We supply portable cutting machines to shops that build wind towers. They need a gantry flame cutter that a crane sets inside a lying tower shell, to cut and bevel the door opening in the shell's floor.

1. Work inside shells of 4.0 m inside diameter, standing directly on the shell.
2. Torch travel of 3500 mm lengthwise, 1500 mm across and 400 mm in height.
3. Cut steel 20 to 100 mm thick, measured along the cut.
4. Cut weld bevels up to 40 degrees from square to the plate, all round an oval of 2.5 m by 1 m, in one pass.
5. Carry 5 kg at the torch, with its clamp, sensor and hoses.
6. Traverse at 6 m/min. The cut should stay within 1 mm of the programmed line.
7. Weigh under 450 kg, and go in and out in one lift under a spreader beam.
8. If the nozzle is pushed sideways by a risen cut-out, it must give way below 150 N and stop the machine.
9. Run on 230 V single phase, 2 kW at most. Gas arrives at 7 bar (cutting oxygen), 4 bar (heating oxygen) and 1 bar (propane). The control cabinet and gas supply stand outside the shell, and their leads and hoses must come off for each lift.
10. Any stop must also shut the gas.
11. The operator must be able to line the machine up with marks on the shell.
12. Sparks, slag, dust and radiant heat are constant. Wearing parts must be replaceable in the customer's shop.

We expect to sell 20 a year. The maker has its own welding, sheet-metal, turning and milling shops. Its regular suppliers cover castings, forgings, mouldings, extrusions, printed parts, gear cutting, heat treatment, coatings, electronics and standard machine elements.

## Design

## What the shell dictates

The frame stands on its outer foot edges, 1130 mm either side of the middle. In a shell of 2000 mm radius the floor then lies 2000 − √(2000² − 1130²) = 350 mm below the feet. The torch must reach down between the side frames.

At the edge of a 1 m wide opening the plate slopes by asin(500/2000) = 14.5°. A 40° bevel there can need 54.5° from plumb, so the tilt axis gets 60° each way. An oval cut in one pass needs a full turn plus a run-in, so the swivel gets 540°.

For sizing I allow 60 kg for the cross carriage with its head, of which 35 kg rises and falls.

## Carrying a torch over a 3.5 m opening

| Choice | Taken | Alternative | Why it loses |
|---|---|---|---|
| Support | Beam on two side frames | Arm from one rail | With the same tube and 600 N at the tip, an 1830 mm arm sags 1.1 mm; the beam sags 0.11 mm |
| Side frame | Welded truss, 418 mm deep | Closed box of that depth, 60 mm wide, 3 mm wall | 101 kg against about 62 kg a side |
| Beam | 130 mm square tube, 4 mm wall | Open channel of similar plate | The head hangs forward and twists the beam; an open section is about a thousand times softer in torsion |
| Long drive | Rack and pinion | 25 x 10 ball screw | At 4.5 m it whirls near 160 rpm, or 1.6 m/min |

The trusses have chords and posts of 60 x 40 x 3 tube, and supports every 1500 mm. Four slim end bars join them and leave the middle open. Eight lifting eyes let the slings hang plumb. Four slings on a stiff frame can leave two with all the load, so at 450 kg each eye in use must bear 450 × 9.81 / 2 = 2.2 kN. Its weld has a 2 mm throat and runs 45 mm along the post above and below, and 42 mm up the inner end. The load hangs 53 mm from the weld's middle, so 117 N m twists it. The worst corner sees 117 N m × 36 mm / 151,000 mm⁴ = 28 N/mm² from that and 2200 / (132 × 2) = 8 N/mm² from the load itself, against about 200 for a fillet in S235.

With the leads off, only drag would keep the 150 kg gantry from rolling if the frame hangs askew. M8 screws therefore lock it for the lift: one on each truss goes up into an end carriage plate, and a third goes from the cross carriage into a socket welded to the beam. At work a 20 mm sleeve under each head keeps the screw's tip clear; for the lift the sleeves come off and the screws go right in. They stand where, by estimated masses, the frame hangs level and the eyes share evenly:

- The trough with its arms, chain and leads weighs about 33 kg, 1310 mm left of the middle. The cross carriage balances it 33 × 1310 / 60 = 720 mm to the right.
- The gantry's weight lies about 80 mm ahead of its beam, so the beam stands 80 mm behind the frame's middle.
- If the frame hangs 15° askew, the gantry pulls with 150 × 9.81 × sin 15° = 381 N. On a 35 mm arm that bends a single screw to about 500 N/mm², against 640 at yield in class 8.8.

The swivel axis runs 523 mm ahead of the beam's middle. Profile rails suit this because they hold against lift as well as load. With 600 N acting 400 mm forward, twist lets the torch down by another 0.1 mm.

## Rails on a frame that isn't straight

Welded trusses aren't true enough for rails. Each rail and rack on trusses and beam therefore sits on a steel strip that is milled after welding and stress relief. The slim trusses give sideways, so the rigidly bolted beam sets the gauge.

A fixed pinion would bind or rattle along 4.5 m of butted rack. Each gearbox plate slides on two shafts instead, and springs press it into mesh:

- Tooth force is limited to 45 N m / 18 mm = 2500 N a side, which pushes the pinion away with 2500 × tan 20° = 910 N.
- Two springs of 3 mm wire give about 60 N/mm × 8 mm × 2 = 960 N.
- A stop screw limits the lift to 0.8 mm, so the teeth stay engaged.

## Force and torque at each axis

| Axis | Needed | Provided |
|---|---|---|
| Lengthwise | About 250 N: 150 kg at 1 m/s², plus drag | 1.27 N m × 25 × 0.85 / 18 mm = 1500 N a side |
| Across | Under 200 N | 750 N |
| Lift | 35 kg = 343 N | 2π × 0.64 N m × 0.9 / 5 mm = 720 N, rated 700 N |
| Swivel | Inertia and hose drag, not yet worked out | 12 N m, limited for the belt |
| Tilt | 5 kg × 9.81 × 0.21 m × sin 60° = 8.9 N m | 14 N m |

The lengthwise load alone doesn't call for 400 W motors. The ball screw can run back under the head's weight, so its motor has a brake.

## A bevel head with hoses through its middle

Swivel and tilt axes cross 210 mm above the nozzle. A linkage that pivots at the nozzle would save compensating moves, but it puts more joints near the flame. I accept the moves: at 40° the nozzle stands 135 mm aside.

The spindle's 44 mm bore takes three gas hoses and the leads. It runs in two sealed bearings 72 mm apart. A 100 N push at the nozzle acts 594 mm below the lower one and loads it with about 925 N, against an 11.4 kN rating. A loose stop ring allows 280° each way, which a single fixed stop can't.

A strain wave unit carries the tilt disc. Four springs hold the torch clamp on three balls in that disc. Each spring gives 17.5 N/mm × 5.6 mm = 98 N. Tipping the clamp takes 63 N at the nozzle one way and 98 N the other. An inductive switch then drops the safety relay.

## Twenty a year: cut, fold and mill

This volume doesn't repay moulds or casting patterns.

| Pieces | Material | Process |
|---|---|---|
| Trusses, end bars, beam | Mild steel S235 tube | Sawn, MIG welded |
| Rail and rack strips | S235 flat bar | Welded on, then milled and tapped |
| Carriage plates | Aluminium 6061-T6; front plate S235 | Laser-cut or milled |
| Drive plates, saddle, swivel plates, arm, torch clamp | 6061-T6 | Milled, bearing seats bored |
| Lift column | 6063-T6 stock profile | Sawn, rail ledges skimmed |
| Spindle, pinions | Steel C45 | Turned; pinions hobbed and hardened |
| Red covers | Steel DC01, 1.5 mm | Laser-cut, folded, welded |
| Hood and valve plate | Stainless steel 304 | Laser-cut, folded or rolled, welded |

Milled pockets have corner radii that a normal cutter leaves. The red covers have welded end walls. Rails, racks, servos, reducers, bearings, belts, brushes, torch, valves and chains are bought.

## Getting gas and power to a moving torch

Sockets and gas inlets sit in one trough wall outside the left truss. Chains run lengthwise, across and over the lift. Socket backs lie in a closed box; the gas inlets are outside it, over vents in the trough floor.

Each gas passes a solenoid valve that is closed at rest. The valve supply runs through the safety relay, so the stop button or the crash switch shuts the gas whatever the valve board does. A watchdog relay in the cabinet has a contact in the same supply. It holds only while all six drives report ready and the controller keeps pulsing it, which the controller does only while a cutting program runs, heating included. Without pulses it drops within half a second. Earth leads bond the left truss, beam, carriage, lift and swivel.

Two cross-line lasers give the alignment. One is fixed to a truss. The other slides on a rail that hinges out from an end bar.

## Assembly and service

1. Weld and stress-relieve trusses and beam; mill, drill and paint.
2. Set the trusses on four crates; bolt in the end bars and the trough.
3. Fit rails, racks, the gantry's lock screws, end carriages and beam.
4. Fit the lengthwise drives and load their mesh springs.
5. Fit the cross carriage with its lock screw and drive, the lift, then the bench-built head.
6. Fit chains, valves and wiring; test for leaks and earth continuity; close the covers and fit the lasers.

A rear hatch reaches the valve board and the cross drive's adjustment. Two screws below the sensor box release the torch. Both belts tension in 10 mm slots, but a new swivel belt goes on only with the upper swivel plate off. Each rack brush comes off with two screws, by a short key from below.

## Check against the brief

| Target | Verdict |
|---|---|
| 4.0 m shell | Met; 14 mm remains under the lower chords and 23 mm under the trough's arms |
| Travel 3500 x 1500 x 400 mm | Met, torch upright |
| Steel 20 to 100 mm | Torch is rated to 100 mm; cuts to be tested |
| 40° bevel round the oval | Met; 54.5° of 60° used, and 20 mm of reach left on the floor's centre line |
| 5 kg payload | Met, 8.9 of 14 N m |
| 6 m/min | Met; the motors turn at about 1330 of 3000 rpm |
| Within 1 mm | Not shown: the shell slopes asin(1130/2000) = 34° under the feet and pushes the middle posts inward, where no bar joins the trusses; work out how far they give, then test |
| Under 450 kg, one lift | Estimated at 355 to 400 kg without crates; to be weighed, then test-lifted with all three lock screws in |
| Gives way below 150 N | 63 to 98 N calculated square to the disc; other directions to be tested |
| Gas at 7, 4 and 1 bar | Valves, inlets and unions are rated 10 bar; flow to be tested |
| Leads and hoses come off | Met, at eight sockets, three gas inlets and a bolted earth stud |
| 230 V, 2 kW | 1450 W of motors plus about 100 W at 24 V; drive losses to be measured |
| Gas shuts on a stop | The stop button and crash switch cut the valves' supply; other stops rely on the controller, so a watchdog relay cuts that supply too when a drive trips or the controller halts or hangs; to be tested |
| Alignment | Two lasers provided; to be tested |
| Sparks, heat, service | Swivel bearings are sealed and the lift screw is covered; the rails and racks on trusses and beam lie open, so steel scrapers run ahead of the guide blocks and wire brushes ahead of the pinions; life to be tested. Rails, guide blocks, racks, pinions, brushes and torch unscrew in the customer's shop. How hot the scanner and its lead get beside the flame isn't shown and must be measured |

Weak spots that stay open:

- The mesh springs exceed the force that pushes the pinion away by only 5%, so their nuts need careful setting. A spring's rate can scatter by more than that, so the nuts must be set by measured force, not by length; 1 mm more on both adds about 120 N, and the threads allow it.
- Only 68 mm remains straight out from the sockets to a 4 m shell, so the plugs must be angled.
- The crash switch senses aluminium only close by and needs its 0.4 mm gap kept.
- On its crates, the head must stay raised near the corners; the controller still needs a travel limit for this.
- The frame would rock on the outside of a shell and needs site stands there.
- A drive would bend a lock screw that is left in, so all three must have their sleeves back before the machine moves. Nothing in the model prevents a start without them; an interlock has to be added.

Release waits for the interlock, the travel limit, and the tests of the lift and of every kind of stop.

design.py (build123d, millimetres) builds the pieces and their assembly, and ends with product, the parts list, where each made piece names the folder of its shop programs. Its other words: bodies: what moves as one, the first standing still; joins: how the copies of a body hold; joints: a tree, each at 0 in the pose drawn; stops: copies that meet at the end of a range; loops: pins that close a linkage; couples: gears, screws, belts and cables; followers: pushed along until they touch; springs: their two ends; cables: drawn only; order: each copy with the way it comes from, and how far; show: about six seconds of the product at work; pushed: stays until it is moved on; yearly: how many are made in a year; spec: the ratings, loads, sizes and flows of such a product; drives: what moves each axis; tools: tool points with their payload. Part 1 of 6:

FILE: design.py
"""Portable five-axis gantry flame cutter and beveller for the door openings of wind towers."""
import math

from build123d import *


# Directions
UP, DOWN, RIGHT, LEFT, BACK, FRONT = (0, 0, 1), (0, 0, -1), (1, 0, 0), (-1, 0, 0), (0, 1, 0), (0, -1, 0)

# Screws: pitch, clearance hole, counterbore, cap head, hexagon key, nut across flats and high
PITCH = {3: 0.5, 4: 0.7, 5: 0.8, 6: 1, 8: 1.25}
CLEAR = {3: 3.4, 4: 4.5, 5: 5.5, 6: 6.6, 8: 9}
SINK = {4: 8, 5: 10, 6: 11}
HEAD = {3: 5.5, 4: 7, 5: 8.5, 6: 10, 8: 13}
HEX_KEY = {2: 2, 3: 2.5, 4: 3, 5: 4, 6: 5, 8: 6}
LEAD_IN, PRESS = 0.5, 0.02  # on a bore that fits; by which a seat is tight
DOWEL_D, DOWEL_L = 6, 20  # pressed into one piece, and a sliding fit in the other
NUT = {5: (8, 4.7), 6: (10, 5.2), 8: (13, 6.8)}

X_RANGE, Y_RANGE, Z_RANGE = (-990, 2510), (-1140, 360), (-290, 110)  # 3500, 1500 and 400
SWIVEL, SWIVEL_RANGE = 38, 270  # degrees from square; each way
TILT, TILT_RANGE = 36, 60  # degrees from plumb; each way
OVERRUN = 15  # from the end of a travel to its buffer; the limit switch trips half way

# At work the frame stands inside the lying shell on the outer edges of its feet, and the torch reaches down between the trusses
CRATE_W, CRATE_L, STAND = 460, 520, 615
CRATE_X, CRATE_SETBACK = 1090, 45

# Trusses
TUBE_W, TUBE_H, TUBE_WALL, TUBE_R = 60, 40, 3, 5
BAY, TRUSS_H, TRUSS_X = 1500, 418, 1100
FRAME_L = 3 * BAY + TUBE_H
TRUSS_TOP = STAND + TRUSS_H
WEB_H = TRUSS_H - 2 * TUBE_H
POST_Y = [-1.5 * BAY, -0.5 * BAY, 0.5 * BAY, 1.5 * BAY]  # from the middle of the frame
POST_DROP, CAP_T = 15, 3
POST_HOLE_X, POST_HOLE_Z, SLEEVE_D = -10, (791, 863), 16
DIAGONAL_W, DIAGONAL_LEAN, DIAGONAL_AT = 50, 26, (212, 549)  # their middles, from a post
EYE_T, EYE_R, EYE_HOLE, EYE_OUT, EYE_IN, EYE_Z = 8, 21, 18, 48, 20, 944  # for a spreader, whose slings hang plumb beside the racks
BAR, BAR_WALL, BAR_R, BAR_Z = 35, 2.5, 4, (640, 988)
PAD_H, PAD_T, FLANGE_T, PAD_BOLTS = 76, 12, 10, 56
BAR_END = TRUSS_X - TUBE_W / 2 - PAD_T - FLANGE_T

# Size 15 profile rails and module 1.5 racks, on strips that are milled once their weldment is stress relieved.
# The slim trusses give sideways, so the beam sets the gauge and the two long rails don't bind
STRIP_W, STRIP_T, DATUM_H, STRIP_STOCK = 20, 8, 3, 12
RAIL_W, RAIL_H, RAIL_PITCH, RAIL_SINK = 15, 15, 60, 5.3
BLOCK_W, BLOCK_L, BLOCK_TOP, BLOCK_HOLES = 34, 61.4, 28, 26
SCRAPER_T = 1.5  # at both ends of a guide block
MODULE, PINION_TEETH, BACKLASH = 1.5, 24, 0.02  # the mesh springs take up the backlash
PINION_R = MODULE * PINION_TEETH / 2
RACK, RACK_PITCH, RACK_HOLE_IN, RACK_SINK = 20, 125, 7, 6
RACK_FROM_RAIL, RACK_STRIP_IN = 38, 3  # to the rack's back; from there to the strip's middle
PINION_FROM_RAIL = RACK_FROM_RAIL + RACK - MODULE + PINION_R
X_RAIL, X_RAIL_L = 1082, 4500
X_STRIP_L = X_RAIL_L / 2  # rails, racks and strips on the trusses are two lengths, butted
Y_RAIL_L, Y_STRIP_L = 2140, 2160
X_SEAT = TRUSS_TOP + STRIP_T
DOG_L, DOG_W, DOG_H, DOG_FROM_RAIL = 28, 12, 29, 24.5
DOG_GAP = RACK_FROM_RAIL + RACK_STRIP_IN - STRIP_W / 2 - DOG_FROM_RAIL - DOG_W / 2  # from a dog to the rack's strip
STOP_L, STOP_W, STOP_H, STOP_FROM_RAIL, STOP_SCREWS = 56, 16, 24, 27, 16
BUFFER, BUFFER_DROP, SWITCH_FROM_STOP, SWITCH_GAP = 15, 15, 50, 1

# Beam and end carriages
BEAM, BEAM_WALL, BEAM_R, BEAM_L, BEAM_Y = 130, 4, 8, 2200, 1785
PLATE_T = 12
X_DECK = X_SEAT + BLOCK_TOP + PLATE_T
FOOT_W, FOOT_L, FOOT_T, FOOT_STOCK = 50, 190, 8, 10
FOOT_X, FOOT_BOLTS = (BEAM_L - FOOT_W) / 2, (28, 160)
BEAM_Z = X_DECK + FOOT_T
BEAM_TOP, BEAM_FRONT = BEAM_Z + BEAM, BEAM_Y - BEAM / 2
SHEET = 1.5
COVER_IN, COVER_RIGHT_W, COVER_LEFT_W = 1045, 205, 345
COVER_FRONT, COVER_BACK, COVER_Z, COVER_H, COVER_BEVEL = -157, 200, 1066, 232, 28  # front and back from the beam's middle
COVER_SCREWS_X, COVER_WALL_SCREW_Y = (1075, 1175), -116
COVER_WAY = (COVER_BACK - 20, 105)  # the far corner of the way for cables and hoses
X_BLOCKS_Y, X_STOP_Y = (-119, 161), 128  # from the beam's middle
# M8 screws lock gantry and cross carriage for the lift, where the frame hangs level; at work a sleeve under each head keeps its tip clear
LIFT_AT, LOCK_HOLE, LOCK_SLEEVE, LOCK_SOCKET = (720, 2350), 12, 20, (26, 20, 16)  # the middles of cross carriage and beam; the holes leave play for the welds
LOCK_LUG, LOCK_LUG_Z, Y_LOCK = (26, 24, 30), 1043, (118, 1106)
X_LOCK = TRUSS_X - (TUBE_W + LOCK_LUG[0]) / 2

# Rack drive, about the pinion's axis on top of its carriage plate
DRIVE_W, DRIVE_L, DRIVE_T, DRIVE_GAP, DRIVE_FLOOR = 70, 116, 20, 2, 6
DRIVE_WINDOW = (68, 62)
GUIDE_D, GUIDE_Y, GUIDE_Z, GUIDE_SPIGOT, GUIDE_THREAD = 10, 45, 12, 8, 17
SUPPORT_X, SUPPORT_T, SUPPORT_L, SUPPORT_H, SUPPORT_SCREWS = (-44, 82), 14, 114, 24, 25  # the plate is free to follow the rack by 2 mm
GUIDE_L = SUPPORT_X[1] - SUPPORT_X[0] + SUPPORT_T
SPRING_OD, SPRING_WIRE, SPRING_L, SPRING_FREE, SPRING_COILS = 17, 3, 27, 35, 5  # two give 960 N; at peak force the teeth push back with 910
BUSH_OD, BUSH_L, MESH_LIFT = 12, 12, 0.8  # lifted so far, the teeth still have a contact ratio of 1.2
GUARD_R, GUARD_WALL, GUARD_H, GUARD_L, GUARD_T, GUARD_GAP, GUARD_SCREWS = 24, 2.5, 33, 88, 5, 3, [(5, -38), (5, 38)]
BRUSH_X, BRUSH_Y, BRUSH_W, BRUSH_H = (-9, -3, 14), 57, 22, 28  # one on each side of the pinion
BRUSH_SCREWS = [(6, s * BRUSH_Y + y) for s in (-1, 1) for y in (-6, 6)]
PINION_L, PINION_FACE, PINION_HUB, PINION_SCREW_Z = 28, 20, 30, 24
# 60 mm planetary gearboxes, and the 60 and 40 mm servo flanges
GEARBOX_D, GEARBOX_L, KEY_W, KEY_PLAY = 60, 88, 5, 0.3
RACK_GEARBOX = dict(piece="Gearbox", pilot=50, nose=18, pcd=70, collar=20, shoulder=20, shaft=16, reach=48, key=10, ratio=25)
C_GEARBOX = dict(piece="Swivel gearbox", pilot=40, nose=3, pcd=52, collar=17, shoulder=5, shaft=14, reach=35, key=9, ratio=20)
SERVO_60 = dict(size=60, flange=7, pilot=50, pcd=70, screw=5, shaft=14, reach=30)
SERVO_40 = dict(size=40, flange=5, pilot=30, pcd=46, screw=4, shaft=8, reach=25, flat=0.5)
HUB_SCREW_OUT, HUB_SCREW_SEAT, GEARBOX_HUB_Z = 11, 4, 76  # the screws of clamping hubs
X_SERVO_L, Y_SERVO_L, Z_SERVO_L, A_SERVO_L = 106, 84, 121, 56

LINK, LINK_H, LINK_W, LINK_CHEEK, LINK_PIN, LINK_BEND = 58, 48, 108, 5, 18, (-2, 38)
END_WALL, END_FLOOR, END_T, END_WINDOW = 29, 27.5, 3, (60, 36)
END_WALL_SCREWS, END_FLOOR_SCREWS, END_FLOOR_AT = 37, 36, -8
X_CHAIN, Y_CHAIN, Z_CHAIN = (10, 7, 23), (11, 5, 4), (5, 7, 6)  # links at rest, bends in the loop, links in the moving run
TROUGH_W, TROUGH_H, TROUGH_T, TROUGH_L, TROUGH_X, TROUGH_Z = 150, 60, 2, 4600, -1310, 870
TROUGH_ARM, TROUGH_ARM_L, GUSSET_T, TROUGH_BOLTS = 30, 250, 6, 60
TAPPED_WALL, TAPPED_R = 4, 6  # the arms under trough and tray take M4 threads
X_CHAIN_END, CHAIN_POST_T, CHAIN_POST_X = 184, 10, (1185, 1230)
SOCKET_Y, SOCKET_TAIL = [1775 + 45 * k for k in range(8)], 16
BOX_Y, BOX_L, BOX_WINDOW, BOX_LID, BOX_SCREWS = 1950, 420, (100, 390), (140, 410), [(x, y) for x in (-60, 60) for y in (-180, -60, 60, 180)]
BOX_GLANDS, GLAND_D, GLAND_PITCH, GLAND_L, GASKET_T = [(x, z) for x in (54, 26, -2, -30) for z in (13, 39)], 16, 1.5, 25, 2
EARTH_Y, EARTH_Z = 1680, 905  # the earth studs in the trough and on the left truss
TROUGH_STUD, BEAM_STUDS = (60, 2400), ((-980, 1125), (-935, 1185))  # the earth studs at the ends of the long chains
TERMINAL_T, TERMINAL_L, TERMINAL_UP, LOCK_WASHER_T = 1, 26.5, 3.4, 0.7  # ring terminal M6 and its washer
INLET_Y, INLET_TAIL, VENT_D, VENT_OUT = [2450 + 45 * k for k in range(3)], 28, 20, 52  # leaking gas drains through the trough's floor
HOSE, TAIL_D, TAIL_L, GAS_WAY = 11, 6.5, 16, 4.5  # welding hose of 6.3 bore, and the tails for it
TRAY_W, TRAY_H, TRAY_X, TRAY_Y = 130, 50, (-1000, 1000), 1994
TRAY_ARM_X, TRAY_ARM_L, TRAY_BOLTS = (-495, 575), 350, 60
Y_CHAIN_END, Y_POST_SCREWS = 78, 70

# Cross carriage
HEAD_X = 390
Y_TOP_RAIL, Y_FRONT_RAIL_Z, Y_BLOCKS = 1745, 1138, 95
Y_SEAT = BEAM_TOP + STRIP_T
Y_DECK = Y_SEAT + BLOCK_TOP + PLATE_T
DECK_FRONT, DECK_L, DECK_SCREWS = BEAM_FRONT - STRIP_T - BLOCK_TOP, 400, (-110, -80, 80, 110)
CARRIAGE_W, CARRIAGE_Z = 262, (1080, 1305)
Y_DRIVE_X, Y_STOP_X = -60, 62
HOUSING_Z, HOUSING_TOP, HOUSING_BEVEL, HOUSING_SCREWS_Y = 1253, 1468, 43, (1715, 1810, 1905)
HOUSING_WINDOW_W, HOUSING_WINDOW_TOP = 130, 1370
GROMMET_X, GROMMET_Z, GROMMET_HOLE, GROMMET_BORE = 88, 1400, 20, 15
HATCH, HATCH_WINDOW, HATCH_SCREWS, HATCH_Z, CLINCH_HOLE = (244, 160), (204, 132), (226, 138), 82, 5.4
Z_CHAIN_Y, SOLENOID_Y, HOSE_SLOT_Y, HOSE_SLOT = 1740, 1850, 1950, (130, 44)
VALVE_BAR_W, VALVE_BAR_H, SOLENOID_SCREWS = 40, 20, 24
BOARD_W, BOARD_L, BOARD_T, BOARD_AT, BOARD_HOLES, BOARD_RISE = 100, 76, 1.6, (-70, 2040), (92, 68), 8
VALVE_PLUGS, CONTROL_PLUG = [(-36 + 16 * k, 29) for k in range(4)], (50, 0)
SENSOR_PLUGS = [(x, -29) for x in (-36, -24, -12, 0, 12, 25)]
DECK_EARTH = ((-70, 1960), (30, 1850))

# Lift column, about the middle of its back; y is negative toward the torch
COLUMN_Y = DECK_FRONT - PLATE_T
COLUMN_W, COLUMN_D, COLUMN_WALL, COLUMN_BASE, COLUMN_LEDGE, COLUMN_CHANNEL = 140, 60, 6, 8, 36, 60
COLUMN_Z, COLUMN_L, COLUMN_FOOT_T, COLUMN_HEAD_T = 712, 642, 12, 20
COLUMN_TOP = COLUMN_Z + COLUMN_L + COLUMN_HEAD_T
COLUMN_SCREWS, COLUMN_DOWELS = [(x, z) for x in (-18, 18) for z in (1095, 1190, 1290)], [(0, 1110), (0, 1280)]
COLUMN_SLOT = 4  # the upper dowel lies in a slot, so that it only sets the column plumb
COLUMN_END_SCREWS = [(x, y) for x in (-61, 61) for y in (-9, -27)]
Z_RAIL_X, Z_RAIL_L, Z_BLOCKS, Z_SWITCH_Y, Z_SWITCH_Z = 42, 636, 48, -48, (756, 1306)
SCREW_Y, SCREW_D, SCREW_LEAD, NUT_D, NUT_PCD = -39, 16, 5, 28, 38
NUT_BLOCK_W, NUT_BLOCK_D, NUT_BLOCK_H, NUT_BLOCK_SCREWS = 48, 49, 44, [(x, z) for x in (-17, 17) for z in (3, 15)]
THRUST, FLOATING, SHIM = (12, 28, 8), (10, 26, 8), 0.5  # bearings 7001 and 6000; a shim chosen to suit
SCREW_FLOAT = 1.5  # the lower journal slides in its bearing as the column grows and shrinks
MOUNT_H, COUPLING_L, COUPLING_Z, COUPLING_SCREWS = 63, 35, 15, (6, 29)
Z_COVER_T, Z_COVER_R, Z_COVER_Y, Z_COVER_LEG, Z_COVER_SCREWS = 2, 8, -111, 23, 40
Z_BUFFER_Y, Z_BUFFER_D, Z_BUFFER_H = -78, 20, (25, 30)  # below and above
SADDLE_W, SADDLE_H, SADDLE_T, SADDLE_Z = 148, 156, 20, 1121
SADDLE_Y = -COLUMN_LEDGE - BLOCK_TOP
EAR_W, EAR_Y, EAR_SCREWS_Z, EAR_BOLTS = 24, (-115, -62), (-70, -48, 0, 48, 70), (80, 66)
EAR_DOWELS, SHIELD_W, SHIELD_SCREWS = 24, 37, 36

# Swivel housing, about the swivel axis
AXIS_Y = 1262
BACK_T = 16
BACK_SLOT = 2  # the right ear's dowel lies in a slot, so that it only sets the head plumb
BACK_Y = COLUMN_Y + EAR_Y[0] - BACK_T - AXIS_Y
DECK_R, SWIVEL_PLATE_T, SWIVEL_PLATE_Z = 86, 20, (1068, 1130)
SWIVEL_TOP = SWIVEL_PLATE_Z[1] + SWIVEL_PLATE_T
CHEEK_FRONT, CHEEK_NOSE_Z, CHEEK_KNEE, CHEEK_SCREWS_Y, BACK_SCREWS_X = -17, 1155, 212, (20, 100, 180, 260), 45
BAND_LEG, BAND_SCREW_Y, BAND_Z = 50, 35, 1109
SLEW = (60, 78, 10)  # bearings 6812
SPINDLE_BORE, SPINDLE_FLANGE, SPINDLE_FLANGE_T, SPINDLE_SPIGOT, SPINDLE_PCD, SPINDLE_TOP = 44, 84, 7, 56, 72, 1166
SPACER_D, SPACER_T = 66, 2  # lets the lock nut bear on the inner ring alone
PILLAR_D, PILLAR_SPIGOT, PILLAR_AT = 20, 16, [(-64, 60), (64, 60), (0, 260)]  # keep the two bearing seats in line and apart
SPINDLE_KEY, SPINDLE_KEY_L, SPINDLE_KEY_DEPTH = 6, 32, 3.5
C_STOP, C_STOP_R, C_STOP_W, C_RING_T, C_CAM_T, C_CAM_Z = 280, 39, 14, 4, 6, 1093  # the lost-motion stop: degrees each way, and its ring and cam
C_DOG_R, C_DOG_L, C_PIN_R, C_PIN_UP = 46, 10, 58, 6  # the pin in the ring, and the two in the lower plate
HOME_AT, HOME_WAY, HOME_FLAG = (-30, 52), 18, (-60, 0)  # the swivel's home switch sees a screw head on the hub
SWIVEL_EARTH, HUB_EARTH_R, HUB_EARTH_TURN = ((-60, 125), (22, 125)), 58, 210
HUB_Z, HUB_T, HUB_FLARE, ARM_SCREWS_X, ARM_DOWELS_X = 1032, 26, 2.5, (-55, -42, 42, 55), (-30, 30)
C_BELT = dict(pitch=5, width=15, teeth=120, small=20, large=60, depth=2, hub=8, flange=1.5, face=17, screw=4)  # HTD 5M
C_SEAT, C_PULLEY_TOP = 1136, 1127
BELT_TAKE_UP, BELT_SLACK = 10, 8  # the slots of both motor plates, and how far they let a motor in to fit its belt
C_PLATE, C_PLATE_T, C_PLATE_SCREWS = (100, 68), 6, (82, 40)
HOOD_W, HOOD_R, HOOD_FRONT, HOOD_LEG, HOOD_FLANGE = 140, 38, 98, 240, 34
HOOD_Z, HOOD_BROW, HOOD_TOP, LID_T, HOOD_SCREWS = 1152, 1305, 1405, 5, [(x, z) for x in (-48, 48) for z in (1165, 1187)]
VALVE_X, VALVE_Y, VALVE_Z, VALVE_D, VALVE_ENDS, VALVE_PLATE_W, VALVE_PLATE_T = (-45, 0, 45), 73, 1370, 16, (-51, 30), 132, 5
STRAP_Z, STRAP_SCREWS, COCK_RISE, COCK_TAIL, ARRESTER_L = (-46, 25), 14.5, 52, 48, 50
G_QUARTER, UNION_D, UNION_THREAD, UNION_GAP, UNION_L = 13, 12, 10, 1, 31  # cone unions G1/4 to EN 560 and M12 x 1; a nut stops short of its shoulder

# Tilt arm and torch, about the point where both axes cross; y runs from the torch into the arm
PIVOT_Z = 689
ARM_R, ARM_H, ARM_Y, ARM_FLOOR, ARM_BACK, ARM_RIM = 70, 373, 45, 59, 87, 8
ARM_COVER_Y, ARM_COVER_SCREWS_Z, ARM_COVER_SCREW_Y = (73, 138), (40, 190, 340), 81
ARM_GLAND_AT, ARM_TOP_SCREWS, ARM_SADDLE_AT = (-45, 326), [(y, z) for y in (51, 67) for z in (345, 362)], (54, 182)
CONDUIT_D, CONDUIT_BORE, CONDUIT_R, CONDUIT_GRIP = 13, 10, 25.6, 12  # guards the tilt servo's lead from the hoses
TIES, TIE_LOOP = [((24, -12, 1010), 28), ((84, -20, 906), 31)], (26, 15)  # place and lean of the ties on the hoses
A_BELT = dict(pitch=3, width=9, teeth=200, small=20, large=30, depth=1.2, hub=7, flange=1, face=10.5, screw=3)  # HTD 3M
A_SERVO_Y, A_PLATE, A_PLATE_T, A_POSTS, POST_D, A_PULLEY_Y = 108, (76, 56), 4, (60, 32), 10, 133
WAVE_PILOT, WAVE_FLANGE, WAVE_FLANGE_T, WAVE_PCD, WAVE_OUT, WAVE_OUT_PCD, WAVE_RATIO = 63, 79, 8, 71, 46, 32, 80  # size 17
DISC_D, DISC_Y, DISC_T = 128, 31, 12
STOP_PIN_R, STOP_PIN_D, STOP_PIN_L, STOP_GROOVE_W, STOP_GROOVE_D = 50, 6, 16, 14, 4  # ends the tilt 4 degrees past its range
CLAMP_W, CLAMP_L, CLAMP_FRONT, CLAMP_BACK, CLAMP_SLIT, CAP_H, CAP_SCREWS = 70, 108, -17, 30, 1.5, 17, [(-25, -45), (25, -45)]
# The breakaway: four springs hold the clamp on three balls; 60 to 100 N at the nozzle lift it off and open its switch
BALL_D, BALL_SUNK, BALL_PILOT, BALLS_AT = 8, 1, 4.5, [(-27, 46), (27, 46), (0, -38)]
BREAK_AT, BREAK_BORE, BREAK_PLAY, BREAK_FLOOR, SHOULDER_D, SHOULDER_L = [(x, z) for x in (-24, 24) for z in (-24, 34)], 15, 9, 23, 6, 30
BREAK_OD, BREAK_WIRE, BREAK_FREE, BREAK_COILS, WASHER_T = 12.5, 1.8, 26, 5, 1.6
BREAK_L = BREAK_FLOOR - DISC_Y + SHOULDER_L - WASHER_T
CRASH_SWITCH, CRASH_POCKET, CRASH_Z, CRASH_SCREWS, CRASH_LEAD_X = (40, 10, 6), (44, 12), 21, (-9, 5), -17
CRASH_GAP = 0.4  # from the switch to the disc, whose aluminium it senses only close by
SCANNER_D, SCANNER_KNEE, SCANNER_TOE, SCANNER_SCREWS, GLAND_AT = 26, -12, -36, (30, 20), (15, 42)
SENSOR, SENSOR_Z, SENSOR_SCREWS = (44, 20, 25), 6, 18
TORCH_D, TORCH_COLLAR, TORCH_TAIL, TORCH_NOSE, TORCH_L = 24, 36, 66, 175, 210  # the collar lies on the clamp and sets the nozzle's reach

# Pointer on the upper near end bar
POINTER_Z = 985
BRACKET_X, BRACKET_H, BRACKET_T, CLAMP_PLATE_T = (12, 92), 112, 12, 12
BRACKET_BOLTS = [(x, z) for x in (64, 82) for z in (-40, 40)]
BRACKET_Y = (TUBE_H - BAR) / 2 - BRACKET_T
HINGE_X, HINGE_OUT, HINGE_BORE, LUG_W, LUG_T, LUG_SCREWS, LUG_GAP = 36, 13, 8.1, 36, 14, 12, 3
HINGE_WASHER, HINGE_SHIM = (8.2, 16), 1  # a disc spring presses the leaf on a friction washer with 1000 N: 3 N m
LEAF_L, LEAF_T, LEAF_SCREWS = 92, 8, (39, 55)
SLIDEWAY, SLIDEWAY_H, SLIDEWAY_D, SLIDEWAY_WALL, SLIDEWAY_MOUTH = (29, 652), 54, 18, 4, 26  # from the hinge
SLIDEWAY_HOLES, SLIDEWAY_STOPS = (268, 372, 476, 580), (84, 643)
SLIDER_AT, SLIDER_L, SLIDER_T, SLIDER_LIP, SHOE_L, SHOE_SCREWS, SLIDER_PLAY = 136, 90, 8, 7, 70, 36, 0.25
WIPER_T, WIPER_SCREWS = 2, 18
LEVER_X, HOLDER_X, HOLDER, HOLDER_SCREWS, POINTER_D, POINTER_L, POINTER_RISE = -27, 6, (44, 26, 28), (32, 16), 19, 108, 36
SIDE_POINTER_AT, SIDE_POINTER_LEAN, SIDE_POINTER_RISE, SIDE_LUG_L, SIDE_LUG_T = (43, -48), 27, 54, 70, 6  # the second laser, from the middle of its diagonal
STOP_ARM_L, STOP_ARM_H, STOP_ARM_SCREWS, STOP_SCREW_Y, STOP_BALL_X, STOP_BALL = 128, 62, (-20, 0, 20), -88, 58, 20


# ---------------------------------------------------------------- features and patterns
CUT = Mode.SUBTRACT
ABOVE, BELOW = (Align.CENTER, Align.CENTER, Align.MIN), (Align.CENTER, Align.CENTER, Align.MAX)


def on(point, z=UP, x=None):
    """A place at the point, its z axis along z."""
    return Location(Plane(origin=point, z_dir=z, x_dir=x or (BACK if z in (LEFT, RIGHT) else RIGHT)))


def row(length, pitch):
    """As many places as fit along a length, about its middle."""
    count = int((length - 12) // pitch) + 1
    return [(k - (count - 1) / 2) * pitch for k in range(count)]


def rail_holes(length):
    return row(length, RAIL_PITCH) if length < X_RAIL_L else [s * X_STRIP_L / 2 + x for s in (-1, 1) for x in row(X_STRIP_L, RAIL_PITCH)]


def square(a, b=None, at=(0, 0)):
    return [(at[0] + i * a / 2, at[1] + j * (b or a) / 2) for i in (-1, 1) for j in (-1, 1)]


def ring(diameter, count, start=0):
    turns = [math.radians(start + 360 * k / count) for k in range(count)]
    return [(diameter / 2 * math.cos(t), diameter / 2 * math.sin(t)) for t in turns]


def flat(points, z, way=UP):
    """Places on a level face."""
    return [on((x, y, z), way) for x, y in points]


def upright(points, y, way=FRONT):
    """Places, given as x and z, on a face square to y."""
    return [on((x, y, z), way) for x, z in points]


def sideways(points, x, way=RIGHT):
    """Places, given as y and z, on a face square to x."""
    return [on((x, y, z), way) for y, z in points]


def block(x, y, z, mode=Mode.ADD):
    """A box between two values on each axis; one number is a width about zero."""
    spans = [sorted(s) if isinstance(s, tuple) else (-s / 2, s / 2) for s in (x, y, z)]
    with Locations(tuple((a + b) / 2 for a, b in spans)):
        Box(*(b - a for a, b in spans), mode=mode)


def boss(places, d, height):
    with Locations(*places):
        Cylinder(d / 2, height, align=ABOVE)


def drilled(places, d, depth):
    with Locations(*places):
        Cylinder(d / 2, depth, align=BELOW, mode=CUT)


def seat(place, d, depth, lead=LEAD_IN):
    """A bore that fits, with a lead-in."""
    drilled([place], d, depth)
    with Locations(place):
        Cone(d / 2, d / 2 + lead, lead, align=BELOW, mode=CUT)


def dowel_holes(places, tight, depth=DOWEL_L / 2 + 1.5):
    drilled(places, DOWEL_D + (-PRESS if tight else PRESS), depth)


def tapped(places, size, depth):
    """A blind thread, with its core hole three pitches deeper."""
    drilled(places, size, depth)
    drilled(places, round(size - PITCH[size], 1), depth + 3 * PITCH[size])


def counterbored(places, size, depth, sink=None):
    drilled(places, CLEAR[size], depth)
    drilled(places, SINK[size], sink or size + 0.5)


def hexagon(across_flats, height, mode=Mode.ADD, at=Plane.XY):
    with BuildSketch(at) as outline:
        RegularPolygon(across_flats / 2, 6, major_radius=False)
    extrude(outline.sketch, amount=height, mode=mode)


def turned(*points, mode=Mode.ADD):
    """A body of revolution about z, from its outline as radius and height."""
    with BuildSketch(Plane.XZ) as outline:
        Polygon(*points, align=None)
    revolve(outline.sketch, Axis.Z, mode=mode)


def tube(plane, width, height, wall, radius, length):
    with BuildSketch(plane) as section:
        RectangleRounded(width, height, radius)
        RectangleRounded(width - 2 * wall, height - 2 * wall, radius - wall, mode=CUT)
    extrude(section.sketch, amount=length / 2, both=True)


def depth_plane(y):
    """A sketch plane in x and z at this y; it extrudes toward the viewer."""
    return Plane.XZ.offset(-y)


def folded(plane, corners, radii, thickness):
    """The section of a bent sheet: its outside runs clockwise through the corners, bent to these inside radii."""
    ways = [(Vector(b) - Vector(a)).normalized() for a, b in zip(corners, corners[1:])]
    inward = [Vector(w.Y, -w.X) for w in ways]
    inner = [Vector(c) + (a + b) * (thickness / (1 + a.dot(b))) for c, a, b in zip(corners, inward[:1] + inward, inward + inward[-1:])]
    with BuildSketch(plane) as section:
        Polygon(*inner, *[Vector(c) for c in corners[::-1]], align=None)
        for outside, inside, radius in zip(corners[1:], inner[1:], radii):
            fillet(section.vertices().sort_by_distance(inside)[0], radius)
            fillet(section.vertices().sort_by_distance(Vector(outside))[0], radius + thickness)
    return section.sketch


def belt_centres(belt):
    """The distance between the two pulleys of an endless belt."""
    r1, r2 = (belt[n] * belt["pitch"] / math.tau for n in ("small", "large"))
    free = belt["pitch"] * belt["teeth"] - math.pi * (r1 + r2)
    return (free + math.sqrt(free**2 - 8 * (r2 - r1) ** 2)) / 4


def loop_height(chain):
    return LINK / math.tan(math.pi / 2 / chain[1])


C_MOTOR_Y, A_MOTOR_Z = belt_centres(C_BELT), belt_centres(A_BELT)
RACK_GEARBOX_SCREWS, C_GEARBOX_SCREWS, SERVO_SCREWS = (ring(flange["pcd"], 4, 45) for flange in (RACK_GEARBOX, C_GEARBOX, SERVO_60))
BELT_SHIFT = BELT_TAKE_UP / 2 - BELT_SLACK  # of a motor plate's screws from the middle of their slots
X_CHAIN_START = (TROUGH_X, BEAM_Y + X_CHAIN_END + (X_CHAIN[2] - X_CHAIN[0]) * LINK, TROUGH_Z + TROUGH_T + END_FLOOR)
Y_CHAIN_START = (HEAD_X + Y_CHAIN_END + (Y_CHAIN[2] - Y_CHAIN[0]) * LINK, TRAY_Y, BEAM_Z + TROUGH_T + END_FLOOR)
Z_CHAIN_START = (HEAD_X, Z_CHAIN_Y, HOUSING_TOP + END_WALL)
LID_CHAIN_Y = Z_CHAIN_Y - loop_height(Z_CHAIN) - AXIS_Y
BRACKET_FACES = [(FRAME_L / 2 + y + side * TUBE_H / 2, side) for y, side in zip(POST_Y, (1, -1, 1, -1))]  # the post faces that carry the trough
TROUGH_ARM_Y = [y + side * (GUSSET_T + TROUGH_ARM / 2) for y, side in BRACKET_FACES]


# ---------------------------------------------------------------- frame
def make_chord():
    with BuildPart() as chord:
        tube(Plane.XZ, TUBE_W, TUBE_H, TUBE_WALL, TUBE_R, FRAME_L - 2 * TUBE_H)
    return chord.part


def post(bottom, top):
    with BuildPart() as part:
        tube(Plane.XY.offset((top - bottom) / 2), TUBE_W, TUBE_H, TUBE_WALL, TUBE_R, top - bottom)
        drilled(upright([(POST_HOLE_X, z - bottom) for z in POST_HOLE_Z], -TUBE_H / 2), SLEEVE_D + 0.2, TUBE_H)
    return part.part


def make_end_post():
    return post(STAND - POST_DROP, TRUSS_TOP - CAP_T)


def make_middle_post():
    return post(STAND + TUBE_H, TRUSS_TOP - TUBE_H)


def make_post_sleeve():  # keeps a bolt from crushing the post
    with BuildPart() as sleeve:
        Cylinder(SLEEVE_D / 2, TUBE_H, align=ABOVE)
        Hole(CLEAR[8] / 2)
    return sleeve.part


def make_diagonal():
    lean = math.radians(DIAGONAL_LEAN)
    with BuildPart() as diagonal:
        tube(Plane.XY, DIAGONAL_W, TUBE_H, TUBE_WALL, TUBE_R, WEB_H / math.cos(lean) + TUBE_H)
        with Locations(Rot(DIAGONAL_LEAN, 0, 0)):  # both ends mitred to lie on the chords
            Box(2 * DIAGONAL_W, 2 * WEB_H, WEB_H, mode=Mode.INTERSECT)
    return diagonal.part


def post_plate(thickness):
    with BuildPart() as plate:
        with BuildSketch():
            RectangleRounded(TUBE_W, TUBE_H, TUBE_R)
        extrude(amount=thickness)
    return plate.part


def make_post_cap():
    return post_plate(CAP_T)


def make_truss_foot():
    return post_plate(POST_DROP)


def make_lifting_eye():
    with BuildPart() as eye:
        with BuildSketch():
            Circle(EYE_R)
            Rectangle(EYE_OUT + EYE_IN, 2 * EYE_R, align=(Align.MAX, Align.CENTER))
            Circle(EYE_HOLE / 2, mode=CUT)
        extrude(amount=EYE_T)
    return eye.part


def bolt_plate(thickness, hole):
    with BuildPart() as plate:
        with BuildSketch():
            RectangleRounded(TUBE_H, PAD_H, 2)
        extrude(amount=thickness)
        drilled(flat([(0, -PAD_BOLTS / 2), (0, PAD_BOLTS / 2)], thickness), hole, thickness)
    return plate.part


def make_bar_pad():
    return bolt_plate(PAD_T, 8)


def make_bar_flange():
    return bolt_plate(FLANGE_T, CLEAR[8])


def make_end_bar():
    with BuildPart() as bar:
        tube(Plane.YZ, BAR, BAR, BAR_WALL, BAR_R, 2 * BAR_END)
    return bar.part


def strip(length, holes, size, datum):
    """The seat of a rail or rack, and the shoulder that it is pushed against."""
    with BuildPart() as bar:
        block(length, STRIP_W, (0, STRIP_T))
        block(length, (-STRIP_W / 2, datum), (0, STRIP_T + DATUM_H))
        drilled(flat(holes, STRIP_T), size, STRIP_T)
    return bar.part


def make_truss_rail_strip():
    return strip(X_STRIP_L, [(x, 0) for x in rail_holes(X_STRIP_L)], 4, -RAIL_W / 2)


def make_truss_rack_strip():
    return strip(X_STRIP_L, [(x, RACK_HOLE_IN - RACK_STRIP_IN) for x in row(X_STRIP_L, RACK_PITCH)], 5, -RACK_STRIP_IN)


def make_lock_lug():
    """About the middle of its top."""
    with BuildPart() as lug:
        block(LOCK_LUG[0], LOCK_LUG[1], (-LOCK_LUG[2], 0))
        drilled([on((0, 0, 0))], 8, LOCK_LUG[2])
    return lug.part


def make_lock_socket():
    """About the middle of its face on the beam."""
    width, height, thickness = LOCK_SOCKET
    with BuildPart() as socket:
        block(width, height, (0, thickness))
        drilled([on((0, 0, thickness))], LOCK_HOLE, thickness)
    return socket.part


def make_lock_sleeve():
    with BuildPart() as sleeve:
        Cylinder(SLEEVE_D / 2, LOCK_SLEEVE, align=ABOVE)
        Hole(CLEAR[8] / 2)
    return sleeve.part


def make_stop_dog():
    with BuildPart() as dog:
        block(DOG_L, DOG_W, (0, DOG_H))
    return dog.part


def channel(width, height, length):
    with BuildSketch(Plane.YZ) as section:
        Rectangle(width, height, align=(Align.CENTER, Align.MIN))
        with Locations((0, TROUGH_T)):
            Rectangle(width - 2 * TROUGH_T, height, align=(Align.CENTER, Align.MIN), mode=CUT)
    extrude(section.sketch, amount=length / 2, both=True)


def make_chain_trough():
    middle = TROUGH_L / 2
    with BuildPart() as trough:
        channel(TROUGH_W, TROUGH_H, TROUGH_L)
        drilled(flat([(y - middle, s * TROUGH_BOLTS / 2) for y in TROUGH_ARM_Y for s in (-1, 1)], TROUGH_T), CLEAR[4], TROUGH_T)
        drilled(flat([(X_CHAIN_START[1] + END_FLOOR_AT - middle, s * END_FLOOR_SCREWS) for s in (-1, 1)], TROUGH_T), CLEAR[5], TROUGH_T)
        drilled(upright([(y - middle, TROUGH_H / 2) for y in SOCKET_Y], TROUGH_W / 2, BACK), 20.5, TROUGH_T)
        drilled(upright([(y - middle, TROUGH_H / 2) for y in INLET_Y], TROUGH_W / 2, BACK), 16.5, TROUGH_T)
        drilled(upright([(EARTH_Y - middle, TROUGH_H / 2)], TROUGH_W / 2, BACK), CLEAR[6], TROUGH_T)
        drilled(flat([(y - middle, VENT_OUT) for y in INLET_Y], TROUGH_T), VENT_D, TROUGH_T)
    return trough.part


BOX_H = TROUGH_H - TROUGH_T


def make_connection_box():  # welded tight into the trough, it shuts the sockets' backs off from dust, fingers and gas
    """About its middle on the trough's floor."""
    half = BOX_L / 2
    with BuildPart() as cover:
        extrude(folded(Plane.YZ, [(-half, 0), (-half, BOX_H), (half, BOX_H), (half, 0)], [TROUGH_T] * 2, TROUGH_T), amount=TROUGH_W / 2 - TROUGH_T - 0.2, both=True)
        with BuildSketch(Plane.XY.offset(BOX_H)):
            RectangleRounded(*BOX_WINDOW, 10)
        extrude(amount=-TROUGH_T, mode=CUT)
        drilled(flat(BOX_SCREWS, BOX_H), CLINCH_HOLE, TROUGH_T)
        drilled(upright(BOX_GLANDS, half, BACK), GLAND_D + 0.2, TROUGH_T)
    return cover.part


def box_lid(thickness):
    with BuildPart() as lid:
        with BuildSketch():
            RectangleRounded(*BOX_LID, 6)
        extrude(amount=thickness)
        drilled(flat(BOX_SCREWS, thickness), CLEAR[4], thickness)
    return lid.part


def make_connection_box_lid():
    return box_lid(SHEET)


def make_trough_arm():
    with BuildPart() as arm:
        tube(Plane.YZ, TROUGH_ARM, TROUGH_ARM, TAPPED_WALL, TAPPED_R, TROUGH_ARM_L)
        drilled(flat([((TROUGH_W - TROUGH_ARM_L + s * TROUGH_BOLTS) / 2, 0) for s in (-1, 1)], TROUGH_ARM / 2), 4, TAPPED_WALL)
    return arm.part


def make_trough_gusset():
    """About its upper bolt; x points into the frame."""
    drop, top = POST_HOLE_Z[1] - POST_HOLE_Z[0], TROUGH_Z - POST_HOLE_Z[1]
    with BuildPart() as gusset:
        with BuildSketch():
            Polygon((16, 18), (-40, 18), (-60, top - 6), (-135, top - 6), (-135, top - TROUGH_ARM), (-40, -drop - 16), (16, -drop - 16), align=None)
            fillet(vertices(), 3)
            with Locations((0, 0), (0, -drop)):
                Circle(CLEAR[8] / 2, mode=CUT)
        extrude(amount=GUSSET_T / 2, both=True)
    return gusset.part


# ---------------------------------------------------------------- gantry
def make_beam():
    with BuildPart() as beam:
        tube(Plane.YZ, BEAM, BEAM, BEAM_WALL, BEAM_R, BEAM_L)
    return beam.part


def make_beam_rail_strip():
    return strip(Y_STRIP_L, [(x, 0) for x in rail_holes(Y_RAIL_L)], 4, -RAIL_W / 2)


def make_beam_rack_strip():
    return strip(Y_STRIP_L, [(x, RACK_HOLE_IN - RACK_STRIP_IN) for x in row(Y_RAIL_L, RACK_PITCH)], 5, -RACK_STRIP_IN)


def make_beam_foot():
    with BuildPart() as foot:
        block(FOOT_W, FOOT_L, (0, FOOT_T))
        drilled(flat(square(*FOOT_BOLTS), FOOT_T), CLEAR[8], FOOT_T)
    return foot.part


def make_tray_arm():
    middle = BEAM_FRONT + TRAY_ARM_L / 2
    with BuildPart() as arm:
        tube(Plane.XZ, BAR, BAR, TAPPED_WALL, TAPPED_R, TRAY_ARM_L)
        drilled(flat([(0, TRAY_Y - middle + s * TRAY_BOLTS / 2) for s in (-1, 1)], BAR / 2), 4, TAPPED_WALL)
    return arm.part


def make_chain_tray():
    with BuildPart() as tray:
        channel(TRAY_W, TRAY_H, TRAY_X[1] - TRAY_X[0])
        drilled(flat([(x, s * TRAY_BOLTS / 2) for x in TRAY_ARM_X for s in (-1, 1)], TROUGH_T), CLEAR[4], TROUGH_T)
        drilled(flat([(Y_CHAIN_START[0] + END_FLOOR_AT, s * END_FLOOR_SCREWS) for s in (-1, 1)], TROUGH_T), CLEAR[5], TROUGH_T)
    return tray.part


SUPPORT_HOLES = [(x, s * SUPPORT_SCREWS) for x in SUPPORT_X for s in (-1, 1)]
X_POST_Y = X_CHAIN_END - END_WALL - CHAIN_POST_T / 2
Y_POST_X = Y_CHAIN_END - END_WALL - CHAIN_POST_T / 2


def make_end_carriage_plate():
    """About the rail and the beam's middle; the left one is turned over."""
    front, back = COVER_FRONT + SHEET, COVER_BACK - SHEET
    top, inner = PLATE_T / 2, COVER_IN + SHEET - X_RAIL
    with BuildPart() as plate:
        block((inner, COVER_IN + COVER_RIGHT_W - 2 - X_RAIL), (front, back), PLATE_T)
        with BuildSketch():
            with Locations((PINION_FROM_RAIL, 0)):
                RectangleRounded(*DRIVE_WINDOW, 6.5)
        extrude(amount=top, both=True, mode=CUT)
        drilled(flat([p for y in X_BLOCKS_Y for p in square(BLOCK_HOLES, at=(0, y))], top), CLEAR[4], PLATE_T)
        drilled(flat(square(*FOOT_BOLTS, at=(FOOT_X - X_RAIL, 0)), top), 8, PLATE_T)
        drilled(flat([(PINION_FROM_RAIL + x, y) for x, y in SUPPORT_HOLES], top), 5, PLATE_T)
        drilled(flat([(PINION_FROM_RAIL + x, y) for x, y in GUARD_SCREWS + BRUSH_SCREWS], top), 4, PLATE_T)
        drilled(flat([(X_LOCK - X_RAIL, 0)], top), LOCK_HOLE, PLATE_T)
        drilled(flat([(STOP_FROM_RAIL, X_STOP_Y + s * STOP_SCREWS / 2) for s in (-1, 1)], top), CLEAR[5], PLATE_T)
        drilled(flat([(STOP_FROM_RAIL, X_STOP_Y + s * SWITCH_FROM_STOP) for s in (-1, 1)], top), 8, PLATE_T)
        drilled(flat([(x - X_RAIL, X_POST_Y) for x in CHAIN_POST_X], top), CLEAR[5], PLATE_T)
        for y, way in ((front, FRONT), (back, BACK)):
            tapped(upright([(x - X_RAIL, 0) for x in COVER_SCREWS_X], y, way), 5, 11)
        tapped(sideways([(COVER_WALL_SCREW_Y, 0)], inner, LEFT), 5, 11)
    return plate.part


def make_stop_block():
    with BuildPart() as stop:
        block(STOP_L, STOP_W, (-STOP_H, 0))
        tapped(flat([(s * STOP_SCREWS / 2, 0) for s in (-1, 1)], 0), 5, 11)
        for s, way in ((1, RIGHT), (-1, LEFT)):
            tapped(sideways([(0, -BUFFER_DROP)], s * STOP_L / 2, way), 4, 12)
    return stop.part


def chain_post(outline, window_at, feet):
    """A plate on edge that carries the moving end of a chain."""
    with BuildPart() as part:
        with BuildSketch(Plane.XZ):
            Polygon(*outline, align=None)
            fillet(vertices(), 3)
            with Locations(window_at):
                RectangleRounded(*END_WINDOW, 6, mode=CUT)
        extrude(amount=CHAIN_POST_T / 2, both=True)
        drilled(upright([(window_at[0] + s * END_WALL_SCREWS, window_at[1]) for s in (-1, 1)], -CHAIN_POST_T / 2), 5, CHAIN_POST_T)
        tapped(flat([(x, 0) for x in feet], 0, DOWN), 5, 11)
    return part.part


def make_gantry_chain_post():
    rise = X_CHAIN_START[2] + loop_height(X_CHAIN) - X_DECK
    feet = [-TROUGH_X - x for x in CHAIN_POST_X]
    half, heel, toe = LINK_W / 2, feet[0] + 12, feet[1] - 12
    return chain_post([(toe, 0), (heel, 0), (heel, 30), (half, rise + 30), (-half, rise + 30), (-half, rise - 30), (toe - 30, rise - 30)], (0, rise), feet)


def make_carriage_chain_post():
    rise, half = Y_CHAIN_START[2] + loop_height(Y_CHAIN) - Y_DECK, LINK_W / 2
    return chain_post([(-half, 0), (half, 0), (half, rise + 30), (-half, rise + 30)], (0, rise), (-Y_POST_SCREWS / 2, Y_POST_SCREWS / 2))


def gable(left, right, height, bevel):
    """The outline of a red cover, clockwise."""
    return [(left, 0), (left, height - bevel), (left + bevel, height), (right - bevel, height), (right, height - bevel), (right, 0)]


def gable_wall(left, right, height, bevel):
    """The wall that is welded into the end of a red cover."""
    with BuildSketch() as wall:
        Polygon(*gable(left + SHEET, right - SHEET, height - SHEET, bevel - SHEET * (2 - math.sqrt(2)))[::-1], align=None)
        fillet(wall.vertices().filter_by(lambda v: v.Y > 0), SHEET)
    return wall.sketch


COVER_SCREW_Z = X_DECK - PLATE_T / 2 - COVER_Z


def end_cover(width, side):
    with BuildPart() as cover:
        extrude(folded(Plane.YZ, gable(COVER_FRONT, COVER_BACK, COVER_H, COVER_BEVEL), [SHEET] * 4, SHEET), amount=width, dir=(side, 0, 0))
        drilled(upright([(side * (x - COVER_IN), COVER_SCREW_Z) for x in COVER_SCREWS_X], COVER_FRONT), CLEAR[5], COVER_BACK - COVER_FRONT)
        if side < 0:  # the lengthwise chain enters from behind
            middle = TROUGH_X + COVER_IN
            block((middle - LINK_W / 2 - 6, middle + LINK_W / 2 + 6), (0, COVER_BACK), (0, 130), CUT)
    return cover.part


def make_right_cover():
    return end_cover(COVER_RIGHT_W, 1)


def make_left_cover():
    return end_cover(COVER_LEFT_W, -1)


def make_cover_outer_wall():
    with BuildPart() as wall:
        extrude(gable_wall(COVER_FRONT, COVER_BACK, COVER_H, COVER_BEVEL), amount=SHEET)
    return wall.part


def make_cover_inner_wall():
    gap, half, top = 2, BEAM / 2, BEAM_TOP - COVER_Z
    rail = Y_TOP_RAIL - BEAM_Y
    with BuildPart() as wall:
        extrude(gable_wall(COVER_FRONT, COVER_BACK, COVER_H, COVER_BEVEL), amount=SHEET)
        block(BEAM + 2 * gap, (0, top + gap), (0, SHEET), CUT)  # the beam
        block((-half - STRIP_T - RAIL_H - gap, 0), (0, Y_FRONT_RAIL_Z - COVER_Z + 22), (0, SHEET), CUT)  # its front rail
        block((rail - STRIP_W / 2 - gap, rail + RACK_FROM_RAIL + RACK + gap), (0, top + STRIP_T + RACK + 6), (0, SHEET), CUT)  # top rail and rack
        block((0, COVER_WAY[0]), (0, COVER_WAY[1]), (0, SHEET), CUT)  # cables and hoses
        drilled([on((COVER_WALL_SCREW_Y, COVER_SCREW_Z, SHEET))], CLEAR[5], SHEET)
    return wall.part


# ---------------------------------------------------------------- rack drive, three alike
GUIDES = [(s * GUIDE_Y, GUIDE_Z) for s in (-1, 1)]


def make_drive_plate():
    top = DRIVE_GAP + DRIVE_T
    with BuildPart() as plate:
        block(DRIVE_W, DRIVE_L, (DRIVE_GAP, top))
        chamfer(plate.edges().filter_by(Axis.Z), 2)
        with BuildSketch(Plane.XY.offset(top)):
            RectangleRounded(GEARBOX_D + 2, GEARBOX_D + 2, 6.5)
        extrude(amount=DRIVE_FLOOR - DRIVE_T, mode=CUT)
        seat(on((0, 0, DRIVE_GAP + DRIVE_FLOOR)), RACK_GEARBOX["pilot"] + 0.05, DRIVE_FLOOR)
        drilled(flat(RACK_GEARBOX_SCREWS, top), CLEAR[5], DRIVE_T)
        for place in sideways(GUIDES, DRIVE_W / 2):
            seat(place, BUSH_OD, DRIVE_W)
    return plate.part


def make_guide_support():
    with BuildPart() as support:
        block(SUPPORT_T, SUPPORT_L, (0, SUPPORT_H))
        for place in sideways(GUIDES, SUPPORT_T / 2):
            seat(place, GUIDE_SPIGOT, SUPPORT_T)
        drilled(sideways([(0, GUIDE_Z)], SUPPORT_T / 2), 6, SUPPORT_T)
        drilled(flat([(0, s * SUPPORT_SCREWS) for s in (-1, 1)], SUPPORT_H), CLEAR[5], SUPPORT_H)
    return support.part


def make_pinion_guard():
    """A cup round the pinion, about the underside of the carriage plate; it ends a slit short of the rack's teeth."""
    mouth = MODULE - PINION_R + GUARD_GAP
    with BuildPart() as guard:
        block((mouth, GUARD_R), GUARD_L, (-GUARD_T, 0))
        chamfer(guard.edges().filter_by(Axis.Z), 2)
        Cylinder(GUARD_R, GUARD_H, align=BELOW)
        block((-GUARD_R, mouth), GUARD_L, (-GUARD_H, 0), CUT)
        drilled([on((0, 0, 0))], 2 * (GUARD_R - GUARD_WALL), GUARD_H - GUARD_WALL)
        drilled(flat(GUARD_SCREWS, 0), CLEAR[4], GUARD_T)
    return guard.part


def make_rack_brush():
    """About the underside of the carriage plate; its wires are drawn up to the tips of the rack's teeth, and spring into the gaps."""
    with BuildPart() as brush:
        block((BRUSH_X[0], BRUSH_X[2]), BRUSH_W, (-GUARD_T, 0))
        block((BRUSH_X[0], BRUSH_X[1]), BRUSH_W, (-BRUSH_H, 0))
        block((MODULE - PINION_R + 0.2, BRUSH_X[1]), BRUSH_W - 4, (-BRUSH_H, RACK - BRUSH_H))
        drilled(flat([(x, y - BRUSH_Y) for x, y in BRUSH_SCREWS[2:]], 0), CLEAR[4], GUARD_T)
    return brush.part


def guide_shaft_end(spigot):
    """Radius, and distance from the end."""
    return [(spigot / 2 - LEAD_IN, 0), (spigot / 2, LEAD_IN), (spigot / 2, SUPPORT_T), (GUIDE_D / 2 - 0.3, SUPPORT_T), (GUIDE_D / 2, SUPPORT_T + 0.3)]


def make_guide_shaft():
    """Pressed into the inner support at its foot; the spring's nut runs on the thread under its other spigot."""
    with BuildPart() as shaft:
        turned((0, 0), *guide_shaft_end(GUIDE_SPIGOT + PRESS), *[(r, GUIDE_L - z) for r, z in guide_shaft_end(GUIDE_SPIGOT - PRESS)[::-1]], (0, GUIDE_L))
    return shaft.part


def make_mesh_spring():
    with BuildPart() as spring:
        Cylinder(SPRING_OD / 2, SPRING_L, align=ABOVE)
        Hole(SPRING_OD / 2 - SPRING_WIRE)
    return spring.part


def make_pinion():
    angle = math.radians(20)
    base, root, tip = PINION_R * math.cos(angle), PINION_R - 1.25 * MODULE, PINION_R + MODULE

    def flank(radius, side):  # a point of the involute
        roll = math.acos(min(base / radius, 1))
        half = (math.pi * MODULE / 2 - BACKLASH) / (2 * PINION_R) + math.tan(angle) - angle - math.tan(roll) + roll
        return radius * math.cos(half), side * radius * math.sin(half)

    radii = [base + (tip - base) * f for f in (0, 0.1, 0.3, 0.6, 1)]
    with BuildSketch() as tooth:
        with BuildLine():
            for side in (-1, 1):
                Spline(*[flank(r, side) for r in radii])
            ThreePointArc(flank(tip, -1), (tip, 0), flank(tip, 1))
            Polyline(flank(base, 1), flank(root - 1, 1), flank(root - 1, -1), flank(base, -1))
        make_face()
    with BuildPart() as pinion:
        with BuildSketch():
            Circle(root)
            with PolarLocations(0, PINION_TEETH):
                add(tooth.sketch)
        extrude(amount=PINION_FACE)
        Cylinder(PINION_HUB / 2, PINION_L, align=ABOVE)
        Hole(RACK_GEARBOX["shaft"] / 2)
        chamfer(pinion.edges().filter_by(GeomType.CIRCLE).group_by(Axis.Z)[-1], 0.5)
        block((0, RACK_GEARBOX["key"] + KEY_PLAY), KEY_W, (0, PINION_L), CUT)  # keyway to DIN 6885
        drilled([on((0, PINION_HUB / 2, PINION_SCREW_Z), BACK)], 4, PINION_HUB / 2)
    return pinion.part


# ---------------------------------------------------------------- cross carriage
Y_PINION = Y_TOP_RAIL + PINION_FROM_RAIL
DECK_W = CARRIAGE_W - 2 * SHEET
Y_FRONT_BLOCK_HOLES = [p for s in (-1, 1) for p in square(BLOCK_HOLES, at=(s * Y_BLOCKS, Y_FRONT_RAIL_Z))]
Y_TOP_BLOCK_HOLES = [p for s in (-1, 1) for p in square(BLOCK_HOLES, at=(s * Y_BLOCKS, Y_TOP_RAIL))]


def make_carriage_front_plate():
    """About the lower edge of its front."""
    def places(points):
        return upright([(x, z - CARRIAGE_Z[0]) for x, z in points], 0)

    with BuildPart() as plate:
        with BuildSketch(depth_plane(PLATE_T)):
            RectangleRounded(CARRIAGE_W, CARRIAGE_Z[1] - CARRIAGE_Z[0], 3, align=(Align.CENTER, Align.MIN))
        extrude(amount=PLATE_T)
        drilled(places(Y_FRONT_BLOCK_HOLES), CLEAR[4], PLATE_T)
        drilled(places([(x, Y_DECK - PLATE_T / 2) for x in DECK_SCREWS]), CLEAR[6], PLATE_T)
        drilled(places(COLUMN_SCREWS), 6, PLATE_T)
        drilled(places([Y_LOCK]), 8, PLATE_T)
        dowel_holes(places(COLUMN_DOWELS), True, PLATE_T)
    return plate.part

def make_carriage_deck():
    """About the top of its front edge."""
    def places(points):
        return flat([(x, y - DECK_FRONT) for x, y in points], 0)

    with BuildPart() as deck:
        block(DECK_W, (0, DECK_L), (-PLATE_T, 0))
        with BuildSketch():
            with Locations((Y_DRIVE_X, Y_PINION - DECK_FRONT)):
                RectangleRounded(*DRIVE_WINDOW[::-1], 6.5)
        extrude(amount=-PLATE_T, mode=CUT)
        drilled(places(Y_TOP_BLOCK_HOLES), CLEAR[4], PLATE_T)
        drilled(places([(Y_DRIVE_X + y, Y_PINION + x) for x, y in SUPPORT_HOLES]), 5, PLATE_T)
        drilled(places([(Y_DRIVE_X + y, Y_PINION + x) for x, y in GUARD_SCREWS + BRUSH_SCREWS]), 4, PLATE_T)
        drilled(places([(Y_STOP_X + s * STOP_SCREWS / 2, Y_TOP_RAIL + STOP_FROM_RAIL) for s in (-1, 1)]), CLEAR[5], PLATE_T)
        drilled(places([(Y_STOP_X + s * SWITCH_FROM_STOP, Y_TOP_RAIL + STOP_FROM_RAIL) for s in (-1, 1)]), 8, PLATE_T)
        drilled(places([(Y_POST_X, TRAY_Y + s * Y_POST_SCREWS / 2) for s in (-1, 1)]), CLEAR[5], PLATE_T)
        drilled(places(square(*BOARD_HOLES, at=BOARD_AT)), 3, PLATE_T)
        drilled(places(DECK_EARTH), 6, PLATE_T)
        tapped(upright([(x, -PLATE_T / 2) for x in DECK_SCREWS], 0), 6, 16)
        for s, way in ((1, RIGHT), (-1, LEFT)):
            tapped(sideways([(y - DECK_FRONT, -PLATE_T / 2) for y in HOUSING_SCREWS_Y], s * DECK_W / 2, way), 5, 11)
    return deck.part


HOUSING_H = HOUSING_TOP - HOUSING_Z
SOLENOID_HOLES = [(x, s * SOLENOID_SCREWS / 2) for x in VALVE_X for s in (-1, 1)]


def make_carriage_housing():
    """About the lower edge of its front."""
    with BuildPart() as housing:
        extrude(folded(Plane.XZ, gable(-CARRIAGE_W / 2, CARRIAGE_W / 2, HOUSING_H, HOUSING_BEVEL), [SHEET] * 4, SHEET), amount=DECK_L, dir=BACK)
        window = TRAY_Y - DECK_FRONT
        block((0, CARRIAGE_W), (window - HOUSING_WINDOW_W / 2, window + HOUSING_WINDOW_W / 2), (0, HOUSING_WINDOW_TOP - HOUSING_Z), CUT)
        drilled(sideways([(y - DECK_FRONT, Y_DECK - PLATE_T / 2 - HOUSING_Z) for y in HOUSING_SCREWS_Y], CARRIAGE_W / 2), CLEAR[5], CARRIAGE_W)
        with BuildSketch(Plane.XY.offset(HOUSING_H)):  # ways for cables and hoses
            with Locations((0, Z_CHAIN_Y - DECK_FRONT)):
                RectangleRounded(*END_WINDOW, 6)
            with Locations((0, HOSE_SLOT_Y - DECK_FRONT)):
                SlotOverall(*HOSE_SLOT)
            with Locations(*[(s * END_WALL_SCREWS, Z_CHAIN_Y - DECK_FRONT) for s in (-1, 1)]):
                Circle(CLEAR[5] / 2)
            with Locations(*[(x, y + SOLENOID_Y - DECK_FRONT) for x, y in SOLENOID_HOLES]):
                Circle(CLEAR[4] / 2)
        extrude(amount=-SHEET, mode=CUT)
    return housing.part


HOUSING_WALL_Z = Y_DECK + 0.5


HATCH_HOLES = square(*HATCH_SCREWS, at=(0, HATCH_Z))


def housing_wall():
    with BuildPart() as wall:
        extrude(gable_wall(-CARRIAGE_W / 2, CARRIAGE_W / 2, HOUSING_TOP - HOUSING_WALL_Z, HOUSING_BEVEL), amount=SHEET)
    return wall.part


def make_housing_rear_wall():  # opens on the valve board and the setting of the cross drive
    with BuildPart() as wall:
        add(housing_wall())
        with BuildSketch():
            with Locations((0, HATCH_Z)):
                RectangleRounded(*HATCH_WINDOW, 10)
        extrude(amount=SHEET, mode=CUT)
        drilled(flat(HATCH_HOLES, SHEET), CLINCH_HOLE, SHEET)
    return wall.part


def make_housing_hatch():
    with BuildPart() as hatch:
        with BuildSketch():
            with Locations((0, HATCH_Z)):
                RectangleRounded(*HATCH, 6)
        extrude(amount=SHEET)
        drilled(flat(HATCH_HOLES, SHEET), CLEAR[4], SHEET)
    return hatch.part
